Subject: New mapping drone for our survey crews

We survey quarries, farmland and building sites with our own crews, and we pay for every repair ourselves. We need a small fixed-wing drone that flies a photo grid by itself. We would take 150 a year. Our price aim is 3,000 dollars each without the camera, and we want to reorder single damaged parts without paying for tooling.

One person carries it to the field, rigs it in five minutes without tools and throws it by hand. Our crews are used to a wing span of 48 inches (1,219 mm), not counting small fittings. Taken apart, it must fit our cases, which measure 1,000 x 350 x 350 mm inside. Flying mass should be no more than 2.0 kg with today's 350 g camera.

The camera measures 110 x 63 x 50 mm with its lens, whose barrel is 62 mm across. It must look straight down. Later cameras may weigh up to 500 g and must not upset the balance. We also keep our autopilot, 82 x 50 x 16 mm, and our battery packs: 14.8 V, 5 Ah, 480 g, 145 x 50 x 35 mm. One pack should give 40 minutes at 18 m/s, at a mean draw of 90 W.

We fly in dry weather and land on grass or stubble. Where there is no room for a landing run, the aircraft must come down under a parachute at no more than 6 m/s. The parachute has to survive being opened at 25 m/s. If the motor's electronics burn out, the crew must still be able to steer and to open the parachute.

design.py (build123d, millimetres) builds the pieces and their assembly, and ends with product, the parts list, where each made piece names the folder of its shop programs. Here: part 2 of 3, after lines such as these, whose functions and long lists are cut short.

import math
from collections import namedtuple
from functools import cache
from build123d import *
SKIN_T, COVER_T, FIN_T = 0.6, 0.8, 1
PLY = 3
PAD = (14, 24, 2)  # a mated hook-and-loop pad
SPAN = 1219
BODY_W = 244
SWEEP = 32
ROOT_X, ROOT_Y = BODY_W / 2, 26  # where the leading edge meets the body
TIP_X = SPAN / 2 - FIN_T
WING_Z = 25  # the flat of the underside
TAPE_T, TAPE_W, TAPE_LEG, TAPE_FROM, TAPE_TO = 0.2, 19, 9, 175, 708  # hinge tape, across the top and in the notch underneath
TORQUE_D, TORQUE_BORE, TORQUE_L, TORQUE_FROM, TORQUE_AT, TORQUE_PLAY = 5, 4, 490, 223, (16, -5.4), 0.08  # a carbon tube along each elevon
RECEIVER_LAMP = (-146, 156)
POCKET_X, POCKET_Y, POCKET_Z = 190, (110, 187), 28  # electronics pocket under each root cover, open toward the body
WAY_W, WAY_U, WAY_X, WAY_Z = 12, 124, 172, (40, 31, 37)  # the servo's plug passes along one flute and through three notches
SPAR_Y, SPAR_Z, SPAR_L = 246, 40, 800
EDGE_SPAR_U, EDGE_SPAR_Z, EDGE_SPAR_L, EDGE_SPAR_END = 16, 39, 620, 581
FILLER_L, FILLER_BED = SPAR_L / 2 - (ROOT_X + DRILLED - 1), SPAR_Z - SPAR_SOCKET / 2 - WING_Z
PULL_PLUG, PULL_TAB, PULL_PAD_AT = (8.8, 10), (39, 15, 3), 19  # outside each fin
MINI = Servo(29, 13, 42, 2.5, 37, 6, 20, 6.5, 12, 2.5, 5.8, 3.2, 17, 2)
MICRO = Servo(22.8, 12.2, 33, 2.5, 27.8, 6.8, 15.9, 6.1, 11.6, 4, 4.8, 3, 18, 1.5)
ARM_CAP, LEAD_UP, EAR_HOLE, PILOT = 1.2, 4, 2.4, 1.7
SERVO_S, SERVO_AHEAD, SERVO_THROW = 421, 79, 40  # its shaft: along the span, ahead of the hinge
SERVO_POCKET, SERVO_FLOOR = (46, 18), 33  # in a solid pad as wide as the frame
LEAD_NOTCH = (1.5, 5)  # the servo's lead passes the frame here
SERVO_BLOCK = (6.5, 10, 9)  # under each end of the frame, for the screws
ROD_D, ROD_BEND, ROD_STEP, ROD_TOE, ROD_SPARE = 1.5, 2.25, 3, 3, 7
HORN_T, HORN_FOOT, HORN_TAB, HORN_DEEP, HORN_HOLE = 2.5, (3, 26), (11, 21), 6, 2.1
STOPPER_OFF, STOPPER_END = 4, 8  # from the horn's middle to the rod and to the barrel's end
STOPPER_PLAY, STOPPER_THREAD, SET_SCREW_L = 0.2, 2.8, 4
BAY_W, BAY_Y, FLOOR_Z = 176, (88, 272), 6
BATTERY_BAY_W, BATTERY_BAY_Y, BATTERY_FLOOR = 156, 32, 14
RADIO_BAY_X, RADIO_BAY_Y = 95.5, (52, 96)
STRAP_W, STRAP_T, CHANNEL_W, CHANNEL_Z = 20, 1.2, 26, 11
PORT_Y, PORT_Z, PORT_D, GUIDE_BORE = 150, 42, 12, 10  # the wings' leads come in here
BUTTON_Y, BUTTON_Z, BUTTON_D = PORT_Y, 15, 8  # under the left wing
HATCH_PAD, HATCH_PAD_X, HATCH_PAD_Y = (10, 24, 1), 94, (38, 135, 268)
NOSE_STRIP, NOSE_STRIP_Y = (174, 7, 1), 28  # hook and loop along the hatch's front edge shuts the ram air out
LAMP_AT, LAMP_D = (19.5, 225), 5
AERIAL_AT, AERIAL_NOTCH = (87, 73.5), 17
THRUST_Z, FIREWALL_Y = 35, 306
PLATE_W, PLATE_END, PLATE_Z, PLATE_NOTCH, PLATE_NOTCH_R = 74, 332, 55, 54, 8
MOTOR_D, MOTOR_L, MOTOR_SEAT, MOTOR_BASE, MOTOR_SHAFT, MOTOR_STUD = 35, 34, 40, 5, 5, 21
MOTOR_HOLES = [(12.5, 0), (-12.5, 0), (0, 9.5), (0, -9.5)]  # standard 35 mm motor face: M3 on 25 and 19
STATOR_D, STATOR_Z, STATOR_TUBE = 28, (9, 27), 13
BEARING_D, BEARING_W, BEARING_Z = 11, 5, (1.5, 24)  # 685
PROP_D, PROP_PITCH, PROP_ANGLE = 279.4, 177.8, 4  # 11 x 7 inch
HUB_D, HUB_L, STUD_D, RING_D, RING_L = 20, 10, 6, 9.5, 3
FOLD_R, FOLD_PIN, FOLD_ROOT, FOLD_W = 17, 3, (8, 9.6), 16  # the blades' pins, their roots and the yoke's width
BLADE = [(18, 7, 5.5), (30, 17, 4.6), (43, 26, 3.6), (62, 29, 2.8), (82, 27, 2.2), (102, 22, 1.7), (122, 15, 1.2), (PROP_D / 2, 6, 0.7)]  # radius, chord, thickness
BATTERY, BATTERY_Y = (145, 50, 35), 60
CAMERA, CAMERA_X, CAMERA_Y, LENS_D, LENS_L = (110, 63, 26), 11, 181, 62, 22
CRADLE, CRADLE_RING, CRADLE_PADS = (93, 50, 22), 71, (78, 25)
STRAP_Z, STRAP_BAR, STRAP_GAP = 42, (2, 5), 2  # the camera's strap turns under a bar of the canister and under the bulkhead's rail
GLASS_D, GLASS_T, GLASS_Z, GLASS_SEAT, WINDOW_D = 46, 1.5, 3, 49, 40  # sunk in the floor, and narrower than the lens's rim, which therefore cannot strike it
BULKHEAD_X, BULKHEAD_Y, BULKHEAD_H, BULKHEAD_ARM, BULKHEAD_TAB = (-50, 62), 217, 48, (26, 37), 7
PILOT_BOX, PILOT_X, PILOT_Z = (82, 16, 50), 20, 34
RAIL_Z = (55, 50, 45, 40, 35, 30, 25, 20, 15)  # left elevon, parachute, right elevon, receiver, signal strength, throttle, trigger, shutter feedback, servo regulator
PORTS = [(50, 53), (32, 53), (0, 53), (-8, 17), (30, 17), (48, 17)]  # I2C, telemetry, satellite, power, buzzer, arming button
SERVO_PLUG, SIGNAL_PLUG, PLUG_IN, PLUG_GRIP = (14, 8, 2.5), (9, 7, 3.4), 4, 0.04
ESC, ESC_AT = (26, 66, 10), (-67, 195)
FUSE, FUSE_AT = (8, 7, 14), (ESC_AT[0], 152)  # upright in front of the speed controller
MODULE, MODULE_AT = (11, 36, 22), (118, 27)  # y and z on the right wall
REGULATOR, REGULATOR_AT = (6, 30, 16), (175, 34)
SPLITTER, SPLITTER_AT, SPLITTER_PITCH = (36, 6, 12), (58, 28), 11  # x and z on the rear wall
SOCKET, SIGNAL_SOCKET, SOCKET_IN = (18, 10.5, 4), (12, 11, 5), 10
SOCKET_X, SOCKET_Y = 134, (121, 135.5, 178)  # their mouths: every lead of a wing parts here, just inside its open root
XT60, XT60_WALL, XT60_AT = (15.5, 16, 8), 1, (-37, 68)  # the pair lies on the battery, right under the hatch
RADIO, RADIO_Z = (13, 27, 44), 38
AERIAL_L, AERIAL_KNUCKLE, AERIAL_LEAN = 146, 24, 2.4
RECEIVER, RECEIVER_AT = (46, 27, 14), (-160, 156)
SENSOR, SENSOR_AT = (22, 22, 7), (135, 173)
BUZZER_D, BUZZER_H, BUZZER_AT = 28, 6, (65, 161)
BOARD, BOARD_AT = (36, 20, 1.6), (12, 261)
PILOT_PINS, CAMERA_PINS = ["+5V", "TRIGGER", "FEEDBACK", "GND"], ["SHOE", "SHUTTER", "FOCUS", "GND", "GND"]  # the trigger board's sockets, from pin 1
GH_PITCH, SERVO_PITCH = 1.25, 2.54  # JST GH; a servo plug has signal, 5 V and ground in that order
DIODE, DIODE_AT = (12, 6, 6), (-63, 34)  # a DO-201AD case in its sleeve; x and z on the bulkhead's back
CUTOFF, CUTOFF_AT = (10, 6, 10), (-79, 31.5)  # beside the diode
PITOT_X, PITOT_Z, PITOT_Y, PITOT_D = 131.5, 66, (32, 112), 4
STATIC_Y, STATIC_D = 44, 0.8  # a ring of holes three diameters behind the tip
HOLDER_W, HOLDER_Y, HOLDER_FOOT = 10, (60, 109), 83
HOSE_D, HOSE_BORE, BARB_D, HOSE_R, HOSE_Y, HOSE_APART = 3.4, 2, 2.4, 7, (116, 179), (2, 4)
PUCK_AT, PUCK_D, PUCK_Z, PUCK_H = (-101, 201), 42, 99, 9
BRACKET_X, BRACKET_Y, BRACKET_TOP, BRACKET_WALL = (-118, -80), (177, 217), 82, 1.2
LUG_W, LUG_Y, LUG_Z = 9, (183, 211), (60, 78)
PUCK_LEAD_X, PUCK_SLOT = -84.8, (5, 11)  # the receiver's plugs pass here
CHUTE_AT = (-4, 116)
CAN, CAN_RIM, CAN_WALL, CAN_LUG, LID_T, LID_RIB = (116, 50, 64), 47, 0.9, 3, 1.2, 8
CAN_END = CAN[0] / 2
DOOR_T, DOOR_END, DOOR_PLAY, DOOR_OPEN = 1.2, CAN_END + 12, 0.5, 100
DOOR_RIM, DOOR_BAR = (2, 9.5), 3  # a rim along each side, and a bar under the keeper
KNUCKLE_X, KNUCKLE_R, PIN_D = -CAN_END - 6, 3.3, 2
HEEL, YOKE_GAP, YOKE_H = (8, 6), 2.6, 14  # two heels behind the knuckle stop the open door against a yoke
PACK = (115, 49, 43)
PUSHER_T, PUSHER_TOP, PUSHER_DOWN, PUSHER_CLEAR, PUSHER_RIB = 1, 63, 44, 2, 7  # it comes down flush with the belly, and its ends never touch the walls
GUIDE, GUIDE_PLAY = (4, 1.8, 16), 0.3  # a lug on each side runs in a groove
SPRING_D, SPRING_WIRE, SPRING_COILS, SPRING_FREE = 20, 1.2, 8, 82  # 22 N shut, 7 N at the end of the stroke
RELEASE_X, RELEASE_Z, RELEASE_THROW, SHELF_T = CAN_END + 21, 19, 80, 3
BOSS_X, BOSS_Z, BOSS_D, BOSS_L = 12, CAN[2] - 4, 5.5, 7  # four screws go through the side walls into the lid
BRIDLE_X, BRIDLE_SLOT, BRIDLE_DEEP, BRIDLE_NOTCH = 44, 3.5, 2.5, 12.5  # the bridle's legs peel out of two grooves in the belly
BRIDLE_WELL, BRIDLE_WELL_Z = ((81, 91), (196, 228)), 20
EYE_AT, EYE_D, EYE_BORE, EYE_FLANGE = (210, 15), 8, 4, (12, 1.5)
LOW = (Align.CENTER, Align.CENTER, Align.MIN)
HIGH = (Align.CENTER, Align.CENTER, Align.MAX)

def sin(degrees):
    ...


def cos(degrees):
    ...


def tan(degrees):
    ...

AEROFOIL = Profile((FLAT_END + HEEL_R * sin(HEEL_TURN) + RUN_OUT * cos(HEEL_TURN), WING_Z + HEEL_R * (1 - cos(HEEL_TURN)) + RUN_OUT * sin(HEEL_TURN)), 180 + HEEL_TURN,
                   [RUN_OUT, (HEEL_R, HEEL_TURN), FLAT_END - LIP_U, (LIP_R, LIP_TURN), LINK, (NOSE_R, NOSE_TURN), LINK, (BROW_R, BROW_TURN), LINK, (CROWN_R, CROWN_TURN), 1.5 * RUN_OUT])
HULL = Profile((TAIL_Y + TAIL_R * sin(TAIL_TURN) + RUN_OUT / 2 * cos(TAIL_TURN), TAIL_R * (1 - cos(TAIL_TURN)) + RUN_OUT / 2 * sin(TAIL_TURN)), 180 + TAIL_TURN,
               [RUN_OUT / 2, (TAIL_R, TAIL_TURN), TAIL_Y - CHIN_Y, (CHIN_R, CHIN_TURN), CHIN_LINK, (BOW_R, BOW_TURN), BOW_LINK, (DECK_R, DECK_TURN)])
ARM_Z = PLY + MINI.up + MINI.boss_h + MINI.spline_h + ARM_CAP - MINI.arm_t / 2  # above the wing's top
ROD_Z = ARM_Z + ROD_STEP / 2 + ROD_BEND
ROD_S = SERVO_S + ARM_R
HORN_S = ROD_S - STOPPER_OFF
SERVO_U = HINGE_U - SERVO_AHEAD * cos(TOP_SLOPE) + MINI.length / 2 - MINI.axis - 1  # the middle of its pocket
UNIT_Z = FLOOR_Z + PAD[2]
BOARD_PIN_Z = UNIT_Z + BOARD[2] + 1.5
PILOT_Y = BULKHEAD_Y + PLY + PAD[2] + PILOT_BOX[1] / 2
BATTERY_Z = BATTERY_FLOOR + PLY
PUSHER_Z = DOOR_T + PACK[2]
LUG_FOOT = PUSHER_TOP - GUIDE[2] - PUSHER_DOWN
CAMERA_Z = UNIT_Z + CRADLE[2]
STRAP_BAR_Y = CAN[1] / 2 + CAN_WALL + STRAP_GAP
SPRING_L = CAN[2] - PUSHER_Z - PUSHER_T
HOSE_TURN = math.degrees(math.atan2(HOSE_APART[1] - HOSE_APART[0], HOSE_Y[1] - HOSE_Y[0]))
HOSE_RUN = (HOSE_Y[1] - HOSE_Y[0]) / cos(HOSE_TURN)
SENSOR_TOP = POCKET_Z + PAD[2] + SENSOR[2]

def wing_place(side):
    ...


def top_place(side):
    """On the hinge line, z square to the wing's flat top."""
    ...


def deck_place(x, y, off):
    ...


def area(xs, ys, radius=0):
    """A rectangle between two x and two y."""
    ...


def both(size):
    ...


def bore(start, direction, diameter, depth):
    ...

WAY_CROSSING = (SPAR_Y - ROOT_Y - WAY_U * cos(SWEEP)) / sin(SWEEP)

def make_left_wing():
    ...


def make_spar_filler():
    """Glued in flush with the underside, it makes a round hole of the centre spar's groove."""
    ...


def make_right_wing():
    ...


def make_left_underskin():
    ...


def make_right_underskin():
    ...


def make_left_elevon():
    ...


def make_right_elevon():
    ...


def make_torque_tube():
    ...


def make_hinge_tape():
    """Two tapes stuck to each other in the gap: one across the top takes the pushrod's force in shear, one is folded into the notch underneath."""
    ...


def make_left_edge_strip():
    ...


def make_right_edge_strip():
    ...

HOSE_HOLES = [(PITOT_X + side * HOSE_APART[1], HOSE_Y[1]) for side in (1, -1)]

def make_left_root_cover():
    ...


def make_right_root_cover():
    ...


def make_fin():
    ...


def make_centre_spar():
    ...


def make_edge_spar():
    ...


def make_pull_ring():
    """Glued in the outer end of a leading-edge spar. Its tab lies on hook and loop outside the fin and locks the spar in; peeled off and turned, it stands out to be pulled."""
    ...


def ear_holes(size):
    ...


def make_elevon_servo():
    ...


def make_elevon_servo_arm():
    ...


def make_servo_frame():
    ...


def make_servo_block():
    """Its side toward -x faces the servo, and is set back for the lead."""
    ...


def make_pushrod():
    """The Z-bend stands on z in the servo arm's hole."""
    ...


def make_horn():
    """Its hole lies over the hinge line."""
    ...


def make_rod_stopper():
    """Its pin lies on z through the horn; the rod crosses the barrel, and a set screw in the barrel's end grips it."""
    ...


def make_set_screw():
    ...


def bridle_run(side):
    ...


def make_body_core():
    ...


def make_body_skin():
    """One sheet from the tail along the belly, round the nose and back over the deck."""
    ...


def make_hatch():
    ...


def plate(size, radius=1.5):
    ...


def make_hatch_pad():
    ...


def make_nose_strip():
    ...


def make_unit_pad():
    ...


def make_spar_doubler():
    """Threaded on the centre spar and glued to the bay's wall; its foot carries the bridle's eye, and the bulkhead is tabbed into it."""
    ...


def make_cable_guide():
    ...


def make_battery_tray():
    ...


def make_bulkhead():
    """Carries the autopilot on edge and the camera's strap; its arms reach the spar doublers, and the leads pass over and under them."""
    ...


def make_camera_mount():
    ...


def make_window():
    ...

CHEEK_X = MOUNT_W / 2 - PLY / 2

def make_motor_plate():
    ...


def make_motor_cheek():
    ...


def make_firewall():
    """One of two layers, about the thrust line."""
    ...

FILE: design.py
# ================================================================ motor and propeller: the mounting face on z = 0, z aft
def make_motor_base():
    with BuildPart() as base:
        Cylinder(MOTOR_D / 2, MOTOR_BASE, align=LOW)
        chamfer(base.edges().group_by(Axis.Z)[0], 1.5)
        Cylinder(STATOR_TUBE / 2, BEARING_Z[1] + BEARING_W, align=LOW)
        Cylinder(BEARING_D / 2 - 1, 2 * MOTOR_L, mode=Mode.SUBTRACT)
        Cylinder(BEARING_D / 2, BEARING_Z[0] + BEARING_W, align=LOW, mode=Mode.SUBTRACT)
        with Locations((0, 0, BEARING_Z[1])):
            Cylinder(BEARING_D / 2, BEARING_W, align=LOW, mode=Mode.SUBTRACT)
        with Locations(*MOTOR_HOLES):
            Cylinder(1.5, MOTOR_BASE, align=LOW, mode=Mode.SUBTRACT)
        with PolarLocations(12, 4, 45):
            Cylinder(2.5, MOTOR_BASE, align=LOW, mode=Mode.SUBTRACT)
    return base.part


def make_motor_stator():
    low, high = STATOR_Z
    with BuildPart() as stator:
        with BuildSketch(Plane.XY.offset(low)):
            Circle(STATOR_D / 2)
            with PolarLocations(STATOR_D / 2 - 2, 12, 15):
                Rectangle(8, 1.2, mode=Mode.SUBTRACT)
            Circle(STATOR_TUBE / 2, mode=Mode.SUBTRACT)
        extrude(amount=high - low)
        with BuildSketch(Plane.XY.offset(low - 2.5)):  # twelve coils
            with PolarLocations(STATOR_D / 2 - 3.5, 12):
                RectangleRounded(4.4, 3, 1)
        extrude(amount=high - low + 5)
    return stator.part


def make_motor_bearing():
    with BuildPart() as bearing:
        Cylinder(BEARING_D / 2, BEARING_W, align=LOW)
        Cylinder(MOTOR_SHAFT / 2 + 0.02, BEARING_W, align=LOW, mode=Mode.SUBTRACT)
    return bearing.part


def make_motor_bell():
    rim, roof = MOTOR_BASE + 0.6, MOTOR_L - 3
    with BuildPart() as bell:
        with BuildSketch(Plane.XZ):
            Polygon((0, 0.4), (3.5, 0.4), (3.5, BEARING_Z[0] - 0.1), (MOTOR_SHAFT / 2, BEARING_Z[0] - 0.1), (MOTOR_SHAFT / 2, BEARING_Z[1] + BEARING_W + 0.1), (3.5, BEARING_Z[1] + BEARING_W + 0.1),
                    (3.5, roof), (MOTOR_D / 2 - 1.3, roof), (MOTOR_D / 2 - 1.3, rim), (MOTOR_D / 2, rim), (MOTOR_D / 2, MOTOR_L - 2), (MOTOR_D / 2 - 2, MOTOR_L), (7, MOTOR_L), (7, MOTOR_SEAT),
                    (STUD_D / 2, MOTOR_SEAT), (STUD_D / 2, MOTOR_SEAT + MOTOR_STUD - 0.5), (STUD_D / 2 - 0.5, MOTOR_SEAT + MOTOR_STUD), (0, MOTOR_SEAT + MOTOR_STUD), align=None)
        revolve(axis=Axis.Z)
        with BuildSketch(Plane.XY.offset(STATOR_Z[0])):  # fourteen magnets
            with PolarLocations(STATOR_D / 2 + 1.4, 14):
                Rectangle(2.2, 5)
        extrude(amount=STATOR_Z[1] - STATOR_Z[0])
        with Locations((0, 0, MOTOR_L)):
            with PolarLocations(11.3, 6):
                Hole(3, MOTOR_L - roof)
    return bell.part


def blade_section(radius, chord, thickness):
    """Set to the pitch, and flatter where it runs into the hub."""
    angle = min(math.degrees(math.atan2(PROP_PITCH, 2 * math.pi * radius)), 14 + radius / 2)
    front, back = (-chord / 2, 0), (chord / 2, 0)
    with BuildLine(mode=Mode.PRIVATE) as section:
        ThreePointArc(front, (0, 0.3 * thickness), back)
        ThreePointArc(back, (0, -0.7 * thickness), front)
    return Plane.YZ.offset(radius) * Location((0, max(HUB_L / 2, chord * sin(angle) / 2 + 0.5)), angle) * section.wire()


def make_propeller():
    """Right-handed, with its blades spread; they fold aft about the yoke's two pins. The hub's front face on z = 0."""
    blade = Solid.make_loft([blade_section(*row) for row in BLADE])
    with BuildPart() as propeller:
        Cylinder(HUB_D / 2, HUB_L, rotation=(0, 0, 90), align=LOW)
        extrude(area(both(2 * FOLD_R + 7), both(FOLD_W)), amount=HUB_L)  # the yoke
        with GridLocations(2 * FOLD_R, 0, 2, 1):
            Box(FOLD_ROOT[0] + 1, FOLD_ROOT[1] + 0.4, HUB_L, align=LOW, mode=Mode.SUBTRACT)
        with Locations(*[Location((x, 0, HUB_L / 2), (90, 0, 0)) for x in both(2 * FOLD_R)]):
            Cylinder(FOLD_PIN / 2, FOLD_W + 1)
            Cylinder(FOLD_ROOT[0] / 2, FOLD_ROOT[1])
        with PolarLocations(0, 2):
            add(blade)
        Cylinder(STUD_D / 2 + 0.2, HUB_L, align=LOW, mode=Mode.SUBTRACT)
        Cylinder(RING_D / 2, RING_L + 0.2, align=LOW, mode=Mode.SUBTRACT)
    return propeller.part


def make_centring_ring():
    with BuildPart() as ring:
        Cylinder(RING_D / 2, RING_L, align=LOW)
        Cylinder(STUD_D / 2 + 0.02, RING_L, align=LOW, mode=Mode.SUBTRACT)
    return ring.part


# ================================================================ parachute, about the canister's middle
RELEASE = Location(Plane((RELEASE_X, 0, RELEASE_Z), x_dir=(0, -1, 0), z_dir=(0, 0, -1)))  # the servo hangs head down
SHELF_Z = RELEASE_Z - MICRO.ear_t
LATCH_Z = RELEASE_Z - (MICRO.up + MICRO.boss_h + MICRO.spline_h + ARM_CAP - MICRO.arm_t)  # the arm's upper face


def make_canister():
    length, width, height = CAN
    end = CAN_END + CAN_WALL
    strap = CAMERA_X - CHUTE_AT[0]
    with BuildPart() as can:
        extrude(area(both(2 * end), both(width + 2 * CAN_WALL), 2).moved(Location((0, 0, SKIN_T))), amount=CAN_RIM - SKIN_T)
        with BuildSketch(Plane.XZ.offset(-width / 2 - CAN_WALL)):  # the side walls rise to the lid
            Polygon(*[(x, CAN_RIM) for x in both(4 * BOSS_X)], *[(-x, height) for x in both(2 * BOSS_X + 8)], align=None)
        extrude(amount=width + 2 * CAN_WALL)
        extrude(area((KNUCKLE_X - 4, DOOR_END), both(width + 2 * CAN_LUG)).moved(Location((0, 0, SKIN_T))), amount=FLOOR_Z)  # two rails that sit in the floor
        extrude(area((KNUCKLE_X - 4, 2 - end), both(width + 2 * CAN_LUG)).moved(Location((0, 0, SKIN_T))), amount=YOKE_H)
        extrude(area(both(GUIDE[0] + 2 * GUIDE_PLAY + 2 * CAN_WALL), both(width + 2 * CAN_LUG)).moved(Location((0, 0, SKIN_T))), amount=height - SKIN_T)  # the backs of the grooves
        with BuildSketch(Plane.XY.offset(STRAP_Z)):  # the bar for the camera's strap
            add(area([strap + x for x in both(STRAP_W + 7)], (width / 2, STRAP_BAR_Y + STRAP_BAR[0])))
            add(area([strap + x for x in both(STRAP_W + 1)], (width / 2 + CAN_WALL, STRAP_BAR_Y)), mode=Mode.SUBTRACT)
        extrude(amount=STRAP_BAR[1])
        with BuildSketch(Plane.XY.offset(STRAP_Z)):  # and a rib under its outer end
            add(area([strap + STRAP_W / 2 + x for x in (1.5, 2.5)], (width / 2, width / 2 + CAN_LUG)))
        extrude(amount=FLOOR_Z - STRAP_Z)
        extrude(area(both(length), both(width), 1), amount=height, mode=Mode.SUBTRACT)
        extrude(area((-length, KNUCKLE_X + YOKE_GAP), both(width)), amount=height, mode=Mode.SUBTRACT)
        extrude(area((-length, 0), both(width)), amount=2 * KNUCKLE_R + 0.5, mode=Mode.SUBTRACT)
        for side in (1, -1):  # room for the door's rims
            extrude(area((-length, 0), (side * width / 2, side * (width / 2 - DOOR_RIM[0] - 2 * DOOR_PLAY))), amount=DOOR_RIM[1] + DOOR_PLAY, mode=Mode.SUBTRACT)
        extrude(area((0, length), both(width)), amount=DOOR_BAR + 2 * DOOR_PLAY, mode=Mode.SUBTRACT)  # room to press the door past its latch
        extrude(area((end, length), both(width)), amount=SHELF_Z, mode=Mode.SUBTRACT)
        with BuildSketch(Plane.XY.offset(SHELF_Z)):  # a fork for the release servo
            add(area((end - 0.5, RELEASE_X + 5), both(width + 2 * CAN_WALL)))
        extrude(amount=-SHELF_T)
        with Locations(*[(RELEASE_X, -x, SHELF_Z) for x, _ in ear_holes(MICRO)]):
            Cylinder(BOSS_D / 2 + 0.5, 8, align=HIGH)
            Hole(PILOT / 2)
        extrude(area((RELEASE_X - MICRO.width / 2 - 0.3, length), (-MICRO.axis - 0.3, MICRO.length - MICRO.axis + 0.3)), amount=SHELF_Z, mode=Mode.SUBTRACT)
        with BuildSketch(*[Plane.XZ.offset(y) for y in both(width + CAN_WALL)]):  # two gussets
            Polygon((end - 3, FLOOR_Z), (DOOR_END, FLOOR_Z), (RELEASE_X + 5, SHELF_Z - SHELF_T), (RELEASE_X + 5, SHELF_Z), (end - 3, height / 2), align=None)
        extrude(amount=CAN_WALL / 2, both=True)
        with Locations(*[Location((x, 0, BOSS_Z), (90, 0, 0)) for x in both(2 * BOSS_X)]):
            Cylinder(EAR_HOLE / 2, 2 * width, mode=Mode.SUBTRACT)
        with Locations((0, 0, LUG_FOOT)):  # the pusher's lugs run in two grooves
            Box(GUIDE[0] + 2 * GUIDE_PLAY, width + 2 * GUIDE[1] + 2 * GUIDE_PLAY, height, align=LOW, mode=Mode.SUBTRACT)
        with Locations(Location((KNUCKLE_X, 0, KNUCKLE_R), (90, 0, 0))):
            Cylinder(PIN_D / 2 + 0.05, 2 * width, mode=Mode.SUBTRACT)
        with Locations(*[(x - CHUTE_AT[0], width / 2, 0) for x in both(2 * BRIDLE_X + 4)]):  # the bridle peels out of two notches
            Box(7, 3 * CAN_LUG, BRIDLE_NOTCH, align=LOW, mode=Mode.SUBTRACT)
    return can.part


def make_canister_lid():
    """A short bridge from side wall to side wall, over the spring and the two grooves."""
    width, drop = CAN[1], BOSS_Z - CAN[2]
    with BuildPart() as lid:
        extrude(area(both(2 * BOSS_X + 2), both(width + 2 * CAN_LUG), 3), amount=LID_T)
        for x in both(2 * BOSS_X):
            extrude(area((x - 0.5, x + 0.5), both(width)), amount=-LID_RIB)
        ends = [Location((x, side * width / 2, drop), (-side * 90, 0, 0)) for x in both(2 * BOSS_X) for side in (1, -1)]
        with Locations(*ends):
            Cylinder(BOSS_D / 2, BOSS_L, align=HIGH)
            Hole(PILOT / 2, BOSS_L)
        with BuildSketch():  # the spring's spigot
            Circle(SPRING_D / 2 - SPRING_WIRE - 0.5)
        extrude(amount=-LID_RIB)
        Hole(SPRING_D / 2 - SPRING_WIRE - 1.5)
    return lid.part


def make_pusher():
    length, width, top = CAN[0] - 2 * PUSHER_CLEAR, CAN[1] - 2 * GUIDE_PLAY, PUSHER_TOP - PUSHER_Z
    with BuildPart() as pusher:
        with BuildSketch():
            RectangleRounded(length, width, 4)
        extrude(amount=PUSHER_T)
        with BuildSketch():  # the spring's cup
            Circle(SPRING_D / 2 + 1.5)
            Circle(SPRING_D / 2 + 0.5, mode=Mode.SUBTRACT)
        extrude(amount=PUSHER_RIB)
        with BuildSketch(*[Plane.XZ.offset(y) for y in both(SPRING_D + 2)]):  # two ribs along it
            Polygon((-length / 2 + 2, 0), (length / 2 - 2, 0), (length / 2 - 2, 2), (SPRING_D, PUSHER_RIB), (-SPRING_D, PUSHER_RIB), (-length / 2 + 2, 2), align=None)
        extrude(amount=PUSHER_T / 2 + 0.1, both=True)
        with BuildSketch(*[Plane.XZ.offset(y) for y in both(width - PUSHER_T)]):  # a cheek behind each lug
            Polygon((-10, 0), (10, 0), (GUIDE[0], top), (-GUIDE[0], top), align=None)
        extrude(amount=PUSHER_T / 2, both=True)
        with BuildSketch(Plane.YZ):  # and its stay
            for side in (1, -1):
                Polygon(*[(side * y, z) for y, z in [(SPRING_D / 2 + 1, 0), (width / 2, 0), (width / 2, top - 2), (SPRING_D / 2 + 1, PUSHER_RIB - 1)][::side]], align=None)
        extrude(amount=PUSHER_T / 2, both=True)
        with Locations(*[(0, y, top) for y in both(width + GUIDE[1])]):
            Box(GUIDE[0], GUIDE[1] + 2 * GUIDE_PLAY, GUIDE[2], align=HIGH)
    return pusher.part


def make_ejector_spring():
    with BuildPart() as spring:
        Cylinder(SPRING_D / 2, SPRING_L, align=LOW)
        Cylinder(SPRING_D / 2 - SPRING_WIRE, SPRING_L, align=LOW, mode=Mode.SUBTRACT)
    return spring.part


def make_parachute():
    with BuildPart() as pack:
        Box(*PACK, align=LOW)
        fillet(pack.edges(), 6)
        with GridLocations(0, CAN[1], 1, 2):  # it lies between the door's rims
            Box(2 * PACK[0], 2 * (DOOR_RIM[0] + 2 * DOOR_PLAY), DOOR_RIM[1], align=LOW, mode=Mode.SUBTRACT)
    return pack.part


def make_bridle_eye():
    """A thimble in the spar doubler: the bridle's leg goes through it and is tied short round the doubler's foot."""
    inside, outside, flange = EYE_BORE / 2, EYE_D / 2, EYE_FLANGE[0] / 2
    with BuildPart() as eye:
        with BuildSketch(Plane.XZ) as section:
            Polygon((inside, -EYE_FLANGE[1]), (flange, -EYE_FLANGE[1]), (flange, 0), (outside, 0), (outside, PLY), (inside, PLY), align=None)
            fillet(section.vertices().group_by(Axis.X)[0], 0.7)
        revolve(axis=Axis.Z)
    return eye.part


def make_parachute_door():
    width = CAN[1] - 2 * DOOR_PLAY
    keeper = CAN[0] / 2 + CAN_WALL + 3, DOOR_END - 1.5
    with BuildPart() as door:
        extrude(area((KNUCKLE_X, DOOR_END), both(width)), amount=DOOR_T)
        extrude(area((CAN_END, DOOR_END), both(width)), amount=DOOR_BAR)
        with BuildSketch(*[Plane.XZ.offset(y) for y in both(width - DOOR_RIM[0])]):
            Polygon((KNUCKLE_X, 0), (CAN_END, 0), (CAN_END, DOOR_BAR), (CAN_END / 4, DOOR_RIM[1]), (KNUCKLE_X + KNUCKLE_R, DOOR_RIM[1]), (KNUCKLE_X, 2 * KNUCKLE_R - 1), align=None)
        extrude(amount=DOOR_RIM[0] / 2, both=True)
        with BuildSketch(*[Plane.XZ.offset(y) for y in both(width - HEEL[1])]):  # the heels' backs lie flat on the yoke when the door is open
            Polygon(*[(KNUCKLE_X - x, KNUCKLE_R + (YOKE_GAP + x * cos(DOOR_OPEN)) / sin(DOOR_OPEN)) for x in (0, HEEL[0])],
                    (KNUCKLE_X - HEEL[0], SKIN_T + DOOR_PLAY), (KNUCKLE_X, SKIN_T + DOOR_PLAY), align=None)
        extrude(amount=HEEL[1] / 2, both=True)
        with BuildSketch(Plane.YZ.offset(keeper[0])):  # the keeper hooks over the servo's arm
            Polygon((3.5, 0), (7.5, 0), (7.5, LATCH_Z + 2.5), (-2.5, LATCH_Z + 2.5), (-2.5, LATCH_Z + 0.6), (-1.5, LATCH_Z), (3.5, LATCH_Z), align=None)
        extrude(amount=keeper[1] - keeper[0])
        with Locations(Location((KNUCKLE_X, 0, KNUCKLE_R), (90, 0, 0))):
            Cylinder(KNUCKLE_R, width)
            Cylinder(PIN_D / 2 + 0.15, width, mode=Mode.SUBTRACT)
    return door.part


# ================================================================ pitot and satellite receiver
def make_pitot_holder():
    with BuildPart() as holder:
        with BuildSketch(Plane.XZ.offset(-HOLDER_Y[0])):
            with Locations((PITOT_X, PITOT_Z)):
                RectangleRounded(HOLDER_W, 8, 2)
        extrude(amount=HOLDER_Y[0] - HOLDER_Y[1])
        extrude(area([PITOT_X + x for x in both(HOLDER_W - 2)], (HOLDER_FOOT, HOLDER_Y[1])).moved(Location((0, 0, PITOT_Z))), amount=-15)
        cover = Plane.YZ * AEROFOIL.inside(0, AEROFOIL.marks[-1], COVER_T)  # its foot follows the root cover
        add(Solid.extrude(cover, (SPAN / 4, 0, 0)).moved(wing_place(1)), mode=Mode.SUBTRACT)
        add(bore((PITOT_X, 0, PITOT_Z), (0, 1, 0), PITOT_D + 0.2, BODY_W), mode=Mode.SUBTRACT)
    return holder.part


def hose_place(side):
    return Location((side * HOSE_APART[0], HOSE_Y[0], 0), (0, 0, -side * HOSE_TURN))


def make_pitot_tube():
    with BuildPart() as pitot:
        add(bore((0, PITOT_Y[0], 0), (0, 1, 0), PITOT_D, PITOT_Y[1] - PITOT_Y[0]))
        fillet(pitot.edges().sort_by(Axis.Y)[0], 1.2)
        with Locations((0, (HOLDER_Y[1] + HOSE_Y[0]) / 2, 0)):
            Box(7.4, HOSE_Y[0] - HOLDER_Y[1] - 0.2, 5)
        for side in (1, -1):
            add(bore((0, -1, 0), (0, 1, 0), BARB_D, 7).moved(hose_place(side)))
            add(bore((0, -3, 0), (0, 1, 0), 1.2, 10).moved(hose_place(side)), mode=Mode.SUBTRACT)
        with BuildSketch(Plane.XZ.offset(-STATIC_Y + 2)):  # still air runs round the inner tube to one barb
            Circle(PITOT_D / 2 - 0.4)
            Circle(1, mode=Mode.SUBTRACT)
        extrude(amount=STATIC_Y - HOLDER_Y[1] - 4, mode=Mode.SUBTRACT)
        for angle in range(0, 360, 90):
            add(bore((1.3 * cos(angle), STATIC_Y, 1.3 * sin(angle)), (cos(angle), 0, sin(angle)), STATIC_D, 1), mode=Mode.SUBTRACT)
        add(bore((0.1 - HOSE_APART[0], HOLDER_Y[1] + 1, 0), (0, 1, 0), 1, 4), mode=Mode.SUBTRACT)
        add(bore((0, PITOT_Y[0], 0), (0, 1, 0), 1.4, HOSE_Y[0] - PITOT_Y[0] - 1.8), mode=Mode.SUBTRACT)  # ram air to the other
        add(bore((0, HOSE_Y[0] - 2.4, 0), (1, 0, 0), 1, HOSE_APART[0]), mode=Mode.SUBTRACT)
    return pitot.part


def make_pitot_hose():
    with BuildPart() as hose:
        with BuildLine(Plane.YZ) as path:
            FilletPolyline((0, 0), (HOSE_RUN, 0), (HOSE_RUN, SENSOR_TOP + 0.5 - PITOT_Z), radius=HOSE_R)
        with BuildSketch(Plane.XZ):
            Circle(HOSE_D / 2)
            Circle(HOSE_BORE / 2, mode=Mode.SUBTRACT)
        sweep(path=path.line)
    return hose.part


def make_airspeed_sensor():
    with BuildPart() as sensor:
        add(plate(SENSOR))
        with Locations(*[(x - SENSOR_AT[0], y - SENSOR_AT[1], SENSOR[2]) for x, y in HOSE_HOLES]):
            Cylinder(BARB_D / 2, 6, align=LOW)
            Cylinder(0.6, 12, mode=Mode.SUBTRACT)
    return sensor.part


def make_receiver_bracket():
    """A saddle over the body's right wall, with a post for the satellite receiver."""
    wall = BRACKET_WALL
    with BuildPart() as bracket:
        extrude(area(BRACKET_X, BRACKET_Y, 3).moved(Location((0, 0, BRACKET_TOP))), amount=-25)
        chamfer(bracket.edges().group_by(Axis.Z)[-1], 1)
        extrude(area((BRACKET_X[0] + wall, BRACKET_X[1] - wall), (BRACKET_Y[0] + wall, BRACKET_Y[1] - wall), 1.5), amount=BRACKET_TOP - wall - 0.5, mode=Mode.SUBTRACT)
        with Locations((*PUCK_AT, BRACKET_TOP)):  # the post goes on down to the deck
            Cylinder(4, 25, align=HIGH)
        extrude(area((-ROOT_X, BRACKET_X[0] + 1), LUG_Y).moved(Location((0, 0, LUG_Z[1] - 2))), amount=-15)
        with BuildSketch(Plane.YZ):
            add(HULL.inside(0, HULL.marks[-1]))
        extrude(amount=BODY_W, both=True, mode=Mode.SUBTRACT)
        with BuildSketch(Plane.YZ.offset(-ROOT_X)):  # the outer lug
            add(area(LUG_Y, LUG_Z, 5))
        extrude(amount=-LUG_W)
        with BuildSketch(Plane.YZ.offset(-ROOT_X - LUG_W)):
            add(area((LUG_Y[0] + 2, LUG_Y[1] - 2), (LUG_Z[0] + 2, LUG_Z[1] - 2), 3))
        extrude(amount=LUG_W - 2, mode=Mode.SUBTRACT)
        extrude(area((-BAY_W / 2, 2 - BAY_W / 2), (BRACKET_Y[0], BRACKET_Y[0] + 16)).moved(Location((0, 0, BRACKET_TOP - 1))), amount=-35)  # the inner leg
        with BuildSketch(Plane.XZ.offset(-BRACKET_Y[0])):
            add(area((PUCK_AT[0] + 1, -BAY_W / 2 - 1), (BRACKET_TOP - 11, BRACKET_TOP - 4), 1.5))
        extrude(amount=-wall, mode=Mode.SUBTRACT)
        with Locations((*PUCK_AT, PUCK_Z)):
            Cylinder(5, PUCK_Z - BRACKET_TOP, align=HIGH)
            Cylinder(13, 2, align=HIGH)
            Hole(1.15, 10)
        with BuildSketch(Plane.XY.offset(BRACKET_TOP)):
            with Locations((PUCK_LEAD_X, PUCK_AT[1])):
                RectangleRounded(*PUCK_SLOT, 1)
        extrude(amount=-4, mode=Mode.SUBTRACT)
    return bracket.part


def make_satellite_receiver():
    with BuildPart() as puck:
        Cylinder(PUCK_D / 2, PUCK_H - 1.5, align=LOW)
        fillet(puck.edges().group_by(Axis.Z)[-1], 2)
        Cylinder(PUCK_D / 2 - 7, PUCK_H, align=LOW)
        with Locations((0, PUCK_D / 4, PUCK_H - 3)):
            Box(6, PUCK_D / 2, 4, align=LOW)  # the rib points aft
        with Locations((0, 0, PUCK_H + 1)):
            CounterBoreHole(1.6, 3.5, 5)
    return puck.part


# ================================================================ bought electrics
def case(size, radius):
    with BuildPart() as box:
        Box(*size)
        fillet(box.edges(), radius)
    return box.part


def make_battery():
    with BuildPart() as battery:
        Box(*BATTERY, align=LOW)
        fillet(battery.edges().filter_by(Axis.Z), 4)
    return battery.part


def make_battery_strap():
    with BuildPart() as strap:
        with BuildSketch(Plane.YZ):
            add(area(both(BATTERY[1] + 2 * STRAP_T), (-PLY - STRAP_T, BATTERY[2] + STRAP_T), STRAP_T))
            add(area(both(BATTERY[1]), (-PLY, BATTERY[2])), mode=Mode.SUBTRACT)
        extrude(amount=STRAP_W / 2, both=True)
    return strap.part


def make_camera_strap():
    """Over the camera, under the canister's bar and the bulkhead's rail, and back on itself; the overlap is cut short"""
    half = STRAP_T / 2
    bar, top, low = CHUTE_AT[1] + STRAP_BAR_Y, CAMERA_Z + CAMERA[2] + 2, STRAP_Z - STRAP_T
    front, back = bar + STRAP_BAR[0], BULKHEAD_Y
    with BuildPart() as strap:
        with BuildSketch(Plane.YZ):
            add(area((front, back), (STRAP_Z - 4 * STRAP_T, top + STRAP_T), 4))
            add(area((front + STRAP_T, back - STRAP_T), (0, top), 4 - STRAP_T), mode=Mode.SUBTRACT)
            add(area((0, SPAN), (0, low)), mode=Mode.SUBTRACT)
            for a, b in ((bar, front), (back, back + PLY)):
                add(area((a - STRAP_T, b + STRAP_T), (low, STRAP_Z + 10), half))
                add(area((a, b), (STRAP_Z, top)), mode=Mode.SUBTRACT)
        extrude(amount=STRAP_W / 2, both=True)
    return strap.part


def make_camera():
    """It looks down; the lens flange on z = 0."""
    with BuildPart() as camera:
        with Locations((CAMERA_X, 0, CAMERA[2] / 2)):
            add(case(CAMERA, 4))
        with Locations((CAMERA_X + CAMERA[0] / 2 - 9.5, 0, 0)):
            add(case((19, CAMERA[1] - 4, 20), 4))  # grip
        Cylinder(LENS_D / 2, LENS_L, align=HIGH)
        chamfer(camera.edges().group_by(Axis.Z)[0], 1.5)
        with Locations((0, 0, -LENS_L)):
            Cone(22, 9, 4, align=LOW, mode=Mode.SUBTRACT)
        with Locations((CAMERA_X - 9, 0, CAMERA[2])):
            Box(76, 50, 2, align=LOW)  # screen
    return camera.part


RAIL_X = PILOT_X - PILOT_BOX[0] / 2
PORT_FACE = PILOT_Y + PILOT_BOX[1] / 2


def make_autopilot():
    with BuildPart() as pilot:
        add(case(PILOT_BOX, 1.5))
        with Locations(*[(-PILOT_BOX[0] / 2, 0, z - PILOT_Z) for z in RAIL_Z]):
            Box(2 * PLUG_IN, SERVO_PLUG[1], SERVO_PLUG[2] - PLUG_GRIP, mode=Mode.SUBTRACT)
        with Locations(*[(x - PILOT_X, PILOT_BOX[1] / 2, z - PILOT_Z) for x, z in PORTS]):
            Box(SIGNAL_PLUG[0], 2 * PLUG_IN, SIGNAL_PLUG[2] - PLUG_GRIP, mode=Mode.SUBTRACT)
        with Locations((LAMP_AT[0] - PILOT_X, LAMP_AT[1] - PILOT_Y, PILOT_BOX[2] / 2)):
            Cylinder(1.5, 2)  # status lamp
        with Locations((PILOT_BOX[0] / 2, 0, 0)):
            Box(6, 1.5, 12, mode=Mode.SUBTRACT)  # memory card
    return pilot.part


def block(size):
    with BuildPart() as box:
        Box(*size)
    return box.part


def make_servo_plug():
    return block(SERVO_PLUG)


def make_signal_plug():
    return block(SIGNAL_PLUG)


def make_extension_socket():
    with BuildPart() as socket:
        Box(*SOCKET)
        with Locations((SOCKET[0] / 2, 0, 0)):
            Box(2 * SOCKET_IN, SERVO_PLUG[1], SERVO_PLUG[2] - PLUG_GRIP, mode=Mode.SUBTRACT)
    return socket.part


def make_signal_socket():
    with BuildPart() as socket:
        Box(*SIGNAL_SOCKET)
        with Locations((SIGNAL_SOCKET[0] / 2, 0, 0)):
            Box(2 * PLUG_IN, SIGNAL_PLUG[0], SIGNAL_PLUG[2] - PLUG_GRIP, mode=Mode.SUBTRACT)
    return socket.part


def make_bus_splitter():
    with BuildPart() as splitter:
        add(case(SPLITTER, 0.5))
        with Locations((0, 0, SPLITTER[2] / 2)):
            with GridLocations(SPLITTER_PITCH, 0, 3, 1):
                Box(SIGNAL_PLUG[0], SIGNAL_PLUG[2] - PLUG_GRIP, 2 * PLUG_IN, mode=Mode.SUBTRACT)
    return splitter.part


def xt60_section(wall=0, grip=0):
    with BuildSketch(mode=Mode.PRIVATE) as section:
        Rectangle(XT60[0] - 2 * wall, XT60[2] - 2 * wall - grip)
        chamfer(section.vertices().group_by(Axis.X)[0], 2.5 - wall / 2)  # the key
    return Plane.YZ * section.sketch


def make_battery_plug():
    """Its shoulder on x = 0, its nose toward -x."""
    with BuildPart() as plug:
        extrude(xt60_section(), amount=XT60[1] / 2, dir=(1, 0, 0))
        extrude(xt60_section(XT60_WALL), amount=XT60[1] / 2, dir=(-1, 0, 0))
    return plug.part


def make_battery_socket():
    with BuildPart() as socket:
        extrude(xt60_section(), amount=XT60[1], dir=(-1, 0, 0))
        extrude(xt60_section(XT60_WALL, PLUG_GRIP), amount=XT60[1] / 2 + 0.5, dir=(-1, 0, 0), mode=Mode.SUBTRACT)
    return socket.part


def make_power_module():
    return case(MODULE, 1)


def make_servo_regulator():
    return case(REGULATOR, 1)


def make_speed_controller():
    with BuildPart() as controller:
        add(case(ESC, 1.5))
        with Locations((0, 4, ESC[2] / 2)):
            with GridLocations(4, 0, 6, 1):
                Box(1.5, 40, 3, align=LOW)  # cooling fins
    return controller.part


def make_standby_diode():
    """Soldered into the throttle lead's red core and sleeved; its cathode, on +x, faces the servo rail."""
    return case(DIODE, 1.5)


def make_overvoltage_cut_off():
    """In the same red core, ahead of the diode."""
    return case(CUTOFF, 1)


def make_controller_fuse():
    """Soldered into the speed controller's plus lead and sleeved."""
    return case(FUSE, 1)


def make_telemetry_radio():
    with BuildPart() as radio:
        add(case(RADIO, 1.5))
        with Locations((0, 0, RADIO[2] / 2)):
            Cylinder(3.175, 7, align=LOW)  # SMA, 1/4-36
    return radio.part


def make_aerial():
    with BuildPart() as aerial:
        Cylinder(4.8, AERIAL_KNUCKLE - 10, align=LOW)
        Cylinder(4, AERIAL_KNUCKLE + 1, align=LOW)
        with Locations(Location((0, 0, AERIAL_KNUCKLE), (0, -AERIAL_LEAN, 0))):
            Cone(3.8, 3.2, AERIAL_L - AERIAL_KNUCKLE, align=LOW)
        fillet(aerial.edges().sort_by(Axis.Z)[-1], 2)
        Cylinder(3.175, 6.5, align=LOW, mode=Mode.SUBTRACT)
    return aerial.part


def make_control_receiver():
    with BuildPart() as receiver:
        add(case(RECEIVER, 1.5))
        with Locations((RECEIVER_LAMP[0] - RECEIVER_AT[0], RECEIVER_LAMP[1] - RECEIVER_AT[1], RECEIVER[2] / 2)):
            Cylinder(1.5, 2)
    return receiver.part


def make_buzzer():
    with BuildPart() as buzzer:
        Cylinder(BUZZER_D / 2, BUZZER_H, align=LOW)
        with Locations((0, 0, BUZZER_H)):
            Hole(2, 2)
    return buzzer.part


def make_arming_button():
    with BuildPart() as button:
        Cylinder(BUTTON_D / 2, 18, align=HIGH)
        Cylinder(BUTTON_D / 2 + 1.5, 1.5, align=LOW)
        Cylinder(2.5, 4, align=LOW)
    return button.part


def make_trigger_board():
    return plate(BOARD)

# ================================================================ standard parts
def screw(diameter, length, head_d, head_h, socket=0, point=0):
    with BuildPart() as part:
        Cylinder(diameter / 2, length - point, align=HIGH)
        if point:
            with Locations((0, 0, -length)):
                Cone(0.25, diameter / 2, point, align=LOW)
        Cylinder(head_d / 2, head_h, align=LOW)
        fillet(part.edges().group_by(Axis.Z)[-1], 0.25 if socket else head_h * 0.42)
        with BuildSketch(Plane.XY.offset(head_h)):
            if socket:
                RegularPolygon(socket / 2, 6, major_radius=False)
            else:
                Rectangle(head_d / 2, head_d / 9)
                Rectangle(head_d / 9, head_d / 2)
        extrude(amount=-head_h * 0.55, mode=Mode.SUBTRACT)
    return part.part


def lock_nut(diameter, flats, height, collar):
    with BuildPart() as part:
        with BuildSketch():
            RegularPolygon(flats / 2, 6, major_radius=False)
        extrude(amount=height)
        with Locations((0, 0, height)):
            Cone(0.47 * flats, 0.4 * flats, collar, align=LOW)  # holds the nylon ring
        Cylinder(diameter / 2, height + collar, align=LOW, mode=Mode.SUBTRACT)
    return part.part


def washer(inside, outside, thickness):
    with BuildPart() as part:
        Cylinder(outside / 2, thickness, align=LOW)
        Cylinder(inside / 2, thickness, align=LOW, mode=Mode.SUBTRACT)
    return part.part


def make_door_pin():
    with BuildPart() as pin:
        Cylinder(PIN_D / 2, CAN[1] + 2 * CAN_LUG)
    return pin.part


# ================================================================ places
SIDES = {"left": 1, "right": -1}
CHUTE = Location((*CHUTE_AT, 0))
MOTOR = Location((0, FIREWALL_Y, THRUST_Z), (-90, 0, 0))
PITOT = Location((PITOT_X, 0, PITOT_Z))
PUCK = Location((*PUCK_AT, PUCK_Z))
XT60_PLACE = Location((*XT60_AT, BATTERY_Z + BATTERY[2] + PAD[2] + XT60[2] / 2))
MODULE_PLACE = Location((PAD[2] + (MODULE[0] - BAY_W) / 2, *MODULE_AT))
REGULATOR_PLACE = Location((PAD[2] + (REGULATOR[0] - BAY_W) / 2, *REGULATOR_AT))
DIODE_PLACE = Location((DIODE_AT[0], BULKHEAD_Y + PLY + DIODE[1] / 2, DIODE_AT[1]))
CUTOFF_PLACE = Location((CUTOFF_AT[0], BULKHEAD_Y + PLY + CUTOFF[1] / 2, CUTOFF_AT[1]))
FUSE_PLACE = Location((*FUSE_AT, UNIT_Z + FUSE[2] / 2))
SPLITTER_PLACE = Location((SPLITTER_AT[0], BAY_Y[1] - PAD[2] - SPLITTER[1] / 2, SPLITTER_AT[1]))
SERVO_SOCKETS = [(1, SOCKET_Y[0]), (-1, SOCKET_Y[2]), (-1, SOCKET_Y[1]), (-1, SOCKET_Y[0])]  # left elevon, right elevon, receiver, signal strength
SENSOR_SOCKET = (1, SOCKET_Y[1])
PULL_PAD_Y = ROOT_Y + (SPAN / 2 - ROOT_X) * tan(SWEEP) + EDGE_SPAR_U / cos(SWEEP) + PULL_PAD_AT


def edge_spar_place(side):
    return wing_place(side) * Location((side * EDGE_SPAR_END, EDGE_SPAR_U, EDGE_SPAR_Z), (0, -side * 90, 0))


def servo_place(side):
    return top_place(side) * Location((side * SERVO_S, -SERVO_AHEAD, PLY), (0, 0, -90))


def rod_place(side):
    return top_place(side) * Location((side * ROD_S, -SERVO_AHEAD, ARM_Z))


def stopper_place(side):
    return top_place(side) * Location((side * HORN_S, 0, ROD_Z), (0, side * 90, 0))


def socket_place(side, y, size=SOCKET):
    """Its mouth, on +x, faces the body."""
    return Location((side * (SOCKET_X + size[0] / 2), y, POCKET_Z + PAD[2] + size[2] / 2), (0, 0, 90 + side * 90))


def upright(x):
    """For a flat piece whose outline is drawn in y and z."""
    return Location(Plane.YZ.offset(x))


def point(place, x=0, y=0, z=0):
    return list((place * Location((x, y, z))).position)


def way(place, x, y, z):
    return list(Vector(point(place, x, y, z)) - place.position)


def lead(diameter, finish, *corners):
    """A cable along straight runs, with each corner rounded."""
    corners = [Vector(c) for c in corners]
    runs = [b - a for a, b in zip(corners, corners[1:])]
    through = [(corners[0], runs[0])]
    for k, (before, after) in enumerate(zip(runs, runs[1:])):
        room = min(before.length * (0.9 if k == 0 else 0.48), after.length * (0.9 if k == len(runs) - 2 else 0.48))
        cut = min(room, max(4.5 * diameter * tan(before.get_angle(after) / 2), 2 * diameter))
        through += [(corners[k + 1] - before.normalized() * cut, before), (corners[k + 1] + after.normalized() * cut, after)]
    through.append((corners[-1], runs[-1]))
    return {"d": diameter, "finish": finish, "through": [["frame", list(at), list(heading.normalized())] for at, heading in through]}


def servo_lead(side, y):
    """From the servo along its flute to its socket in the pocket at the root."""
    start = [point(servo_place(side), MINI.axis + LEAD_NOTCH[0] / 2, 0, z) for z in (LEAD_UP - MINI.down, -PLY - SERVO_BLOCK[2] - 6)]
    front, low = SERVO_U - SERVO_POCKET[0] / 2, WING_Z + 3
    back = point(socket_place(side, y), -SOCKET[0] / 2)
    return [*start, *[point(wing_place(side), side * s, u, z) for s, u, z in
                     [(SERVO_S - 9, front - 3, WAY_Z[0] - 4), (SERVO_S - 2 * WAY_W, WAY_U, low + 4), (WAY_CROSSING + 3 * WAY_W, WAY_U, low), (WAY_CROSSING - 3 * WAY_W, WAY_U, low)]],
            (side * WAY_X, POCKET_Y[1] + WAY_W, back[2]), (side * WAY_X, y, back[2]), back]


def from_wing(side, y, x, dy, dz, size=SOCKET, out=SERVO_PLUG[0] - SOCKET_IN):
    """From a plug in a wing's root through the body's wall to x in the bay."""
    plug = point(socket_place(side, y, size), size[0] / 2 + out)
    return [plug, (side * (ROOT_X + 4), y, plug[2]), *[(side * at, PORT_Y + dy, PORT_Z + dz) for at in (ROOT_X + 4, x)]]


def pilot_pin(net, out=0, up=0):
    """In front of that pin of the trigger board's socket for the autopilot; pin 1 lies aft."""
    return BOARD_AT[0] - BOARD[0] / 2 - out, BOARD_AT[1] + GH_PITCH * ((len(PILOT_PINS) - 1) / 2 - PILOT_PINS.index(net)), BOARD_PIN_Z + up


def camera_pin(net, out=0):
    """In front of that pin of its socket for the camera; pin 1 lies forward."""
    return BOARD_AT[0] + BOARD[0] / 2 + out, BOARD_AT[1] - GH_PITCH * ((len(CAMERA_PINS) - 1) / 2 - CAMERA_PINS.index(net)), BOARD_PIN_Z


def bridle_leg(side):
    """Out of the pack, along its groove, round the doubler's foot and through the eye."""
    start, end = bridle_run(side)
    along, low, high = (end - start).normalized(), BRIDLE_DEEP / 2, BRIDLE_NOTCH - 2
    inner, outer = side * (BRIDLE_WELL[0][0] + 1.5), side * (BRIDLE_WELL[0][1] - 1.3)
    return [*[(at.X, at.Y, z) for at, z in [(start, high), (start + along * 6, high), (start + along * 11, low), (end - along * 6, low)]],
            (inner, EYE_AT[0], low), (outer, EYE_AT[0], low), (outer, *EYE_AT), (inner, *EYE_AT), (inner, EYE_AT[0], 3 * low)]


if __name__ == "__main__":
    fin, tape, edge_spar, frame, servo, arm, rod, horn, stopper, set_screw = (make() for make in (
        make_fin, make_hinge_tape, make_edge_spar, make_servo_frame, make_elevon_servo, make_elevon_servo_arm, make_pushrod, make_horn, make_rod_stopper, make_set_screw))
    hatch_pad, pad, doubler, cheek, firewall, bearing, hose, servo_plug, signal_plug = (make() for make in (
        make_hatch_pad, make_unit_pad, make_spar_doubler, make_motor_cheek, make_firewall, make_motor_bearing, make_pitot_hose, make_servo_plug, make_signal_plug))
    servo_block, pull_ring, eye, socket, filler, torque_tube, nose_strip = (make() for make in (
        make_servo_block, make_pull_ring, make_bridle_eye, make_extension_socket, make_spar_filler, make_torque_tube, make_nose_strip))
    lid_screw, small_screw, servo_screw = (screw(2.2, length, 4.2, 1.8, point=1.8) for length in (6.5, 9.5, 13))
    motor_screw, motor_washer, small_nut = screw(3, 10, 5.5, 3, socket=2.5), washer(3.2, 7, 0.5), lock_nut(2, 4, 1.6, 0.6)
    sides = list(SIDES.values())
    hatch_pads = [(side * HATCH_PAD_X, y) for y in HATCH_PAD_Y for side in sides]
    pads = [  # what each holds, what it sticks on, where
        *[("Camera mount-1", "Body core-1", Location((x, CAMERA_Y + y, FLOOR_Z))) for x in both(CRADLE_PADS[0]) for y in both(CRADLE_PADS[1])],
        *[("Autopilot-1", "Bulkhead-1", Location((PILOT_X + x, BULKHEAD_Y + PLY, PILOT_Z), (-90, 0, 0))) for x in both(54)],
        *[("Speed controller-1", "Body core-1", Location((ESC_AT[0], ESC_AT[1] + y, FLOOR_Z))) for y in both(34)],
        ("Controller fuse-1", "Body core-1", Location((*FUSE_AT, FLOOR_Z), (0, 0, 90))),
        *[(unit, "Body core-1", Location((-BAY_W / 2, *at), (0, 90, 0))) for unit, at in (("Power module-1", MODULE_AT), ("Servo regulator-1", REGULATOR_AT))],
        ("Bus splitter-1", "Body core-1", Location((SPLITTER_AT[0], BAY_Y[1], SPLITTER_AT[1]), (90, 0, 90))),
        ("Battery socket-1", "Battery-1", Location((XT60_AT[0] - XT60[1] / 2, XT60_AT[1], BATTERY_Z + BATTERY[2]))),
        ("Buzzer-1", "Body core-1", Location((*BUZZER_AT, FLOOR_Z))),
        ("Trigger board-1", "Body core-1", Location((BOARD_AT[0], BOARD_AT[1] - 4, FLOOR_Z), (0, 0, 90))),
        *[("Telemetry radio-1", "Body core-1", Location((RADIO_BAY_X, AERIAL_AT[1], RADIO_Z + z), (0, -90, 0))) for z in both(26)],
        *[(unit, "Left wing-1" if side > 0 else "Right wing-1", Location((side * (SOCKET_X + SOCKET[0] / 2), y, POCKET_Z), (0, 0, 90)))
          for unit, (side, y) in [*[(f"Extension socket-{k}", at) for k, at in enumerate(SERVO_SOCKETS, 1)], ("Signal socket-1", SENSOR_SOCKET)]],
        *[(f"Pull ring-{k}", f"Fin-{k}", Location((side * SPAN / 2, PULL_PAD_Y, EDGE_SPAR_Z), (0, side * 90, 0))) for k, side in enumerate(sides, 1)],
        ("Airspeed sensor-1", "Left wing-1", Location((*SENSOR_AT, POCKET_Z), (0, 0, 90))),
        ("Control receiver-1", "Right wing-1", Location((*RECEIVER_AT, POCKET_Z), (0, 0, 90)))]

    assembly = Compound(children=[
        Location() * make_body_core(),  # Body core-1
        Location() * make_body_skin(),  # Body skin-1
        Location() * make_hatch(),  # Hatch-1
        *[deck_place(x, y, 0) * hatch_pad for x, y in hatch_pads],  # Hook pad
        *[deck_place(x, y, HATCH_PAD[2]) * hatch_pad for x, y in hatch_pads],  # Loop pad
        deck_place(0, NOSE_STRIP_Y, 0) * nose_strip,  # Hook strip-1
        deck_place(0, NOSE_STRIP_Y, NOSE_STRIP[2]) * nose_strip,  # Loop strip-1
        *[upright(x) * doubler for x in (BAY_W / 2 - PLY, -BAY_W / 2)],  # Spar doubler
        Location((BAY_W / 2, PORT_Y, PORT_Z), (0, 90, 0)) * make_cable_guide(),  # Cable guide-1
        Location((-SPAR_L / 2, SPAR_Y, SPAR_Z), (0, 90, 0)) * make_centre_spar(),  # Centre spar-1
        *[edge_spar_place(side) * edge_spar for side in sides],  # Leading-edge spar
        *[edge_spar_place(side) * pull_ring for side in sides],  # Pull ring
        wing_place(1) * make_left_wing(),  # Left wing-1
        wing_place(-1) * make_right_wing(),  # Right wing-1
        *[Location((side * (SPAR_L - FILLER_L) / 2, SPAR_Y, WING_Z)) * filler for side in sides],  # Spar filler
        wing_place(1) * make_left_underskin(),  # Left underskin-1
        wing_place(-1) * make_right_underskin(),  # Right underskin-1
        wing_place(1) * make_left_edge_strip(),  # Left edge strip-1
        wing_place(-1) * make_right_edge_strip(),  # Right edge strip-1
        wing_place(1) * make_left_root_cover(),  # Left root cover-1
        wing_place(-1) * make_right_root_cover(),  # Right root cover-1
        *[upright(x) * fin for x in (TIP_X, -SPAN / 2)],  # Fin
        top_place(1) * make_left_elevon(),  # Left elevon-1
        top_place(-1) * make_right_elevon(),  # Right elevon-1
        *[top_place(side) * Location((side * TORQUE_FROM, *TORQUE_AT), (0, side * 90, 0)) * torque_tube for side in sides],  # Torque tube
        *[top_place(side) * Location((side * (TAPE_FROM + TAPE_TO) / 2, 0, 0)) * tape for side in sides],  # Hinge tape
        *[top_place(side) * Location((side * HORN_S, 0, 0)) * horn for side in sides],  # Horn
        *[servo_place(side) * Location((0, 0, -PLY)) * frame for side in sides],  # Servo frame
        *[servo_place(side) * Location((x, y, -PLY - SERVO_BLOCK[2]), (0, 0, turn)) * servo_block for side in sides for (x, y), turn in zip(ear_holes(MINI), (180, 0))],  # Servo block
        *[servo_place(side) * servo for side in sides],  # Elevon servo
        *[servo_place(side) * Location((0, 0, 0), (0, 0, 90 - side * 90)) * arm for side in sides],  # Elevon servo arm
        *[servo_place(side) * Location((x, y, MINI.ear_t)) * servo_screw for side in sides for x, y in ear_holes(MINI)],  # Servo screw
        *[rod_place(side) * rod for side in sides],  # Pushrod
        *[stopper_place(side) * stopper for side in sides],  # Rod stopper
        *[stopper_place(side) * Location((0, 0, STOPPER_OFF + ROD_D / 2 + SET_SCREW_L)) * set_screw for side in sides],  # Stopper screw, thread lock
        *[stopper_place(side) * Location((0, 0, -HORN_T / 2 - STOPPER_PLAY), (180, 0, 0)) * small_nut for side in sides],  # Stopper nut
        Location((0, 0, PLATE_Z)) * make_motor_plate(),  # Motor plate-1
        *[upright(x - PLY / 2) * cheek for x in (CHEEK_X, -CHEEK_X)],  # Motor cheek
        *[Location((0, FIREWALL_Y - k * PLY, THRUST_Z), (90, 0, 0)) * firewall for k in (0, 1)],  # Firewall
        MOTOR * make_motor_base(),  # Motor base-1
        MOTOR * make_motor_stator(),  # Motor stator-1
        *[MOTOR * Location((0, 0, z)) * bearing for z in BEARING_Z],  # Motor bearing
        MOTOR * make_motor_bell(),  # Motor bell-1
        *[MOTOR * Location((x, y, -2 * PLY), (180, 0, 0)) * motor_washer for x, y in MOTOR_HOLES],  # Motor washer
        *[MOTOR * Location((x, y, -2 * PLY - 0.5), (180, 0, 0)) * motor_screw for x, y in MOTOR_HOLES],  # Motor screw, thread lock
        MOTOR * Location((0, 0, MOTOR_SEAT)) * make_centring_ring(),  # Centring ring-1
        MOTOR * Location((0, 0, MOTOR_SEAT), (0, 0, PROP_ANGLE)) * make_propeller(),  # Propeller-1
        MOTOR * Location((0, 0, MOTOR_SEAT + HUB_L)) * washer(6.4, 12, 1.6),  # Propeller washer-1
        MOTOR * Location((0, 0, MOTOR_SEAT + HUB_L + 1.6)) * lock_nut(STUD_D, 10, 5.2, 1.8),  # Propeller nut-1
        Location((0, BATTERY_Y, BATTERY_FLOOR)) * make_battery_tray(),  # Battery tray-1
        Location((0, BATTERY_Y, BATTERY_Z)) * make_battery(),  # Battery-1
        Location((0, BATTERY_Y, BATTERY_Z)) * make_battery_strap(),  # Battery strap-1
        XT60_PLACE * make_battery_plug(),  # Battery plug-1
        XT60_PLACE * make_battery_socket(),  # Battery socket-1
        MODULE_PLACE * make_power_module(),  # Power module-1
        REGULATOR_PLACE * make_servo_regulator(),  # Servo regulator-1
        Location((*ESC_AT, UNIT_Z + ESC[2] / 2)) * make_speed_controller(),  # Speed controller-1
        FUSE_PLACE * make_controller_fuse(),  # Controller fuse-1
        DIODE_PLACE * make_standby_diode(),  # Standby diode-1
        CUTOFF_PLACE * make_overvoltage_cut_off(),  # Overvoltage cut-off-1
        Location((0, BULKHEAD_Y + PLY, FLOOR_Z), (90, 0, 0)) * make_bulkhead(),  # Bulkhead-1
        Location((PILOT_X, PILOT_Y, PILOT_Z)) * make_autopilot(),  # Autopilot-1
        *[Location((RAIL_X + PLUG_IN - SERVO_PLUG[0] / 2, PILOT_Y, z)) * servo_plug for z in RAIL_Z],  # Servo plug
        *[socket_place(*at) * Location(((SOCKET[0] + SERVO_PLUG[0]) / 2 - SOCKET_IN, 0, 0)) * servo_plug for at in SERVO_SOCKETS],  # Servo plug
        *[socket_place(*at) * socket for at in SERVO_SOCKETS],  # Extension socket
        socket_place(*SENSOR_SOCKET, SIGNAL_SOCKET) * make_signal_socket(),  # Signal socket-1
        SPLITTER_PLACE * make_bus_splitter(),  # Bus splitter-1
        *[Location((x, PORT_FACE - PLUG_IN + SIGNAL_PLUG[1] / 2, z)) * signal_plug for x, z in PORTS],  # Signal plug
        *[SPLITTER_PLACE * Location((k * SPLITTER_PITCH, 0, (SPLITTER[2] + SIGNAL_PLUG[1]) / 2 - PLUG_IN), (90, 0, 0)) * signal_plug for k in (-1, 0, 1)],  # Signal plug
        *[socket_place(*SENSOR_SOCKET, SIGNAL_SOCKET) * Location(((SIGNAL_SOCKET[0] + SIGNAL_PLUG[1]) / 2 - PLUG_IN, 0, 0), (0, 0, 90)) * signal_plug],  # Signal plug
        Location((*AERIAL_AT, RADIO_Z)) * make_telemetry_radio(),  # Telemetry radio-1
        Location((*AERIAL_AT, RADIO_Z + RADIO[2] / 2 + 0.5)) * make_aerial(),  # Aerial-1
        Location((*RECEIVER_AT, POCKET_Z + PAD[2] + RECEIVER[2] / 2)) * make_control_receiver(),  # Control receiver-1
        Location((*SENSOR_AT, POCKET_Z + PAD[2])) * make_airspeed_sensor(),  # Airspeed sensor-1
        Location() * make_pitot_holder(),  # Pitot holder-1
        PITOT * make_pitot_tube(),  # Pitot tube-1
        *[PITOT * hose_place(side) * hose for side in sides],  # Pitot hose
        Location() * make_receiver_bracket(),  # Receiver bracket-1
        PUCK * make_satellite_receiver(),  # Satellite receiver-1
        PUCK * Location((0, 0, PUCK_H - 4)) * screw(2.9, 13, 5.5, 2.4, point=2.3),  # Receiver screw-1
        Location((*BUZZER_AT, UNIT_Z)) * make_buzzer(),  # Buzzer-1
        Location((ROOT_X, BUTTON_Y, BUTTON_Z), (0, 90, 0)) * make_arming_button(),  # Arming button-1
        Location((*BOARD_AT, UNIT_Z)) * make_trigger_board(),  # Trigger board-1
        *[place * pad for _, _, place in pads],  # Unit pad
        Location((0, CAMERA_Y, GLASS_Z)) * make_window(),  # Window-1
        Location((0, CAMERA_Y, UNIT_Z)) * make_camera_mount(),  # Camera mount-1
        Location((0, CAMERA_Y, CAMERA_Z)) * make_camera(),  # Camera-1
        Location((CAMERA_X, 0, 0)) * make_camera_strap(),  # Camera strap-1
        *[Location((side * (BAY_W / 2 - PLY), *EYE_AT), (0, side * 90, 0)) * eye for side in sides],  # Bridle eye
        CHUTE * make_canister(),  # Canister-1
        CHUTE * Location((0, 0, CAN[2])) * make_canister_lid(),  # Canister lid-1
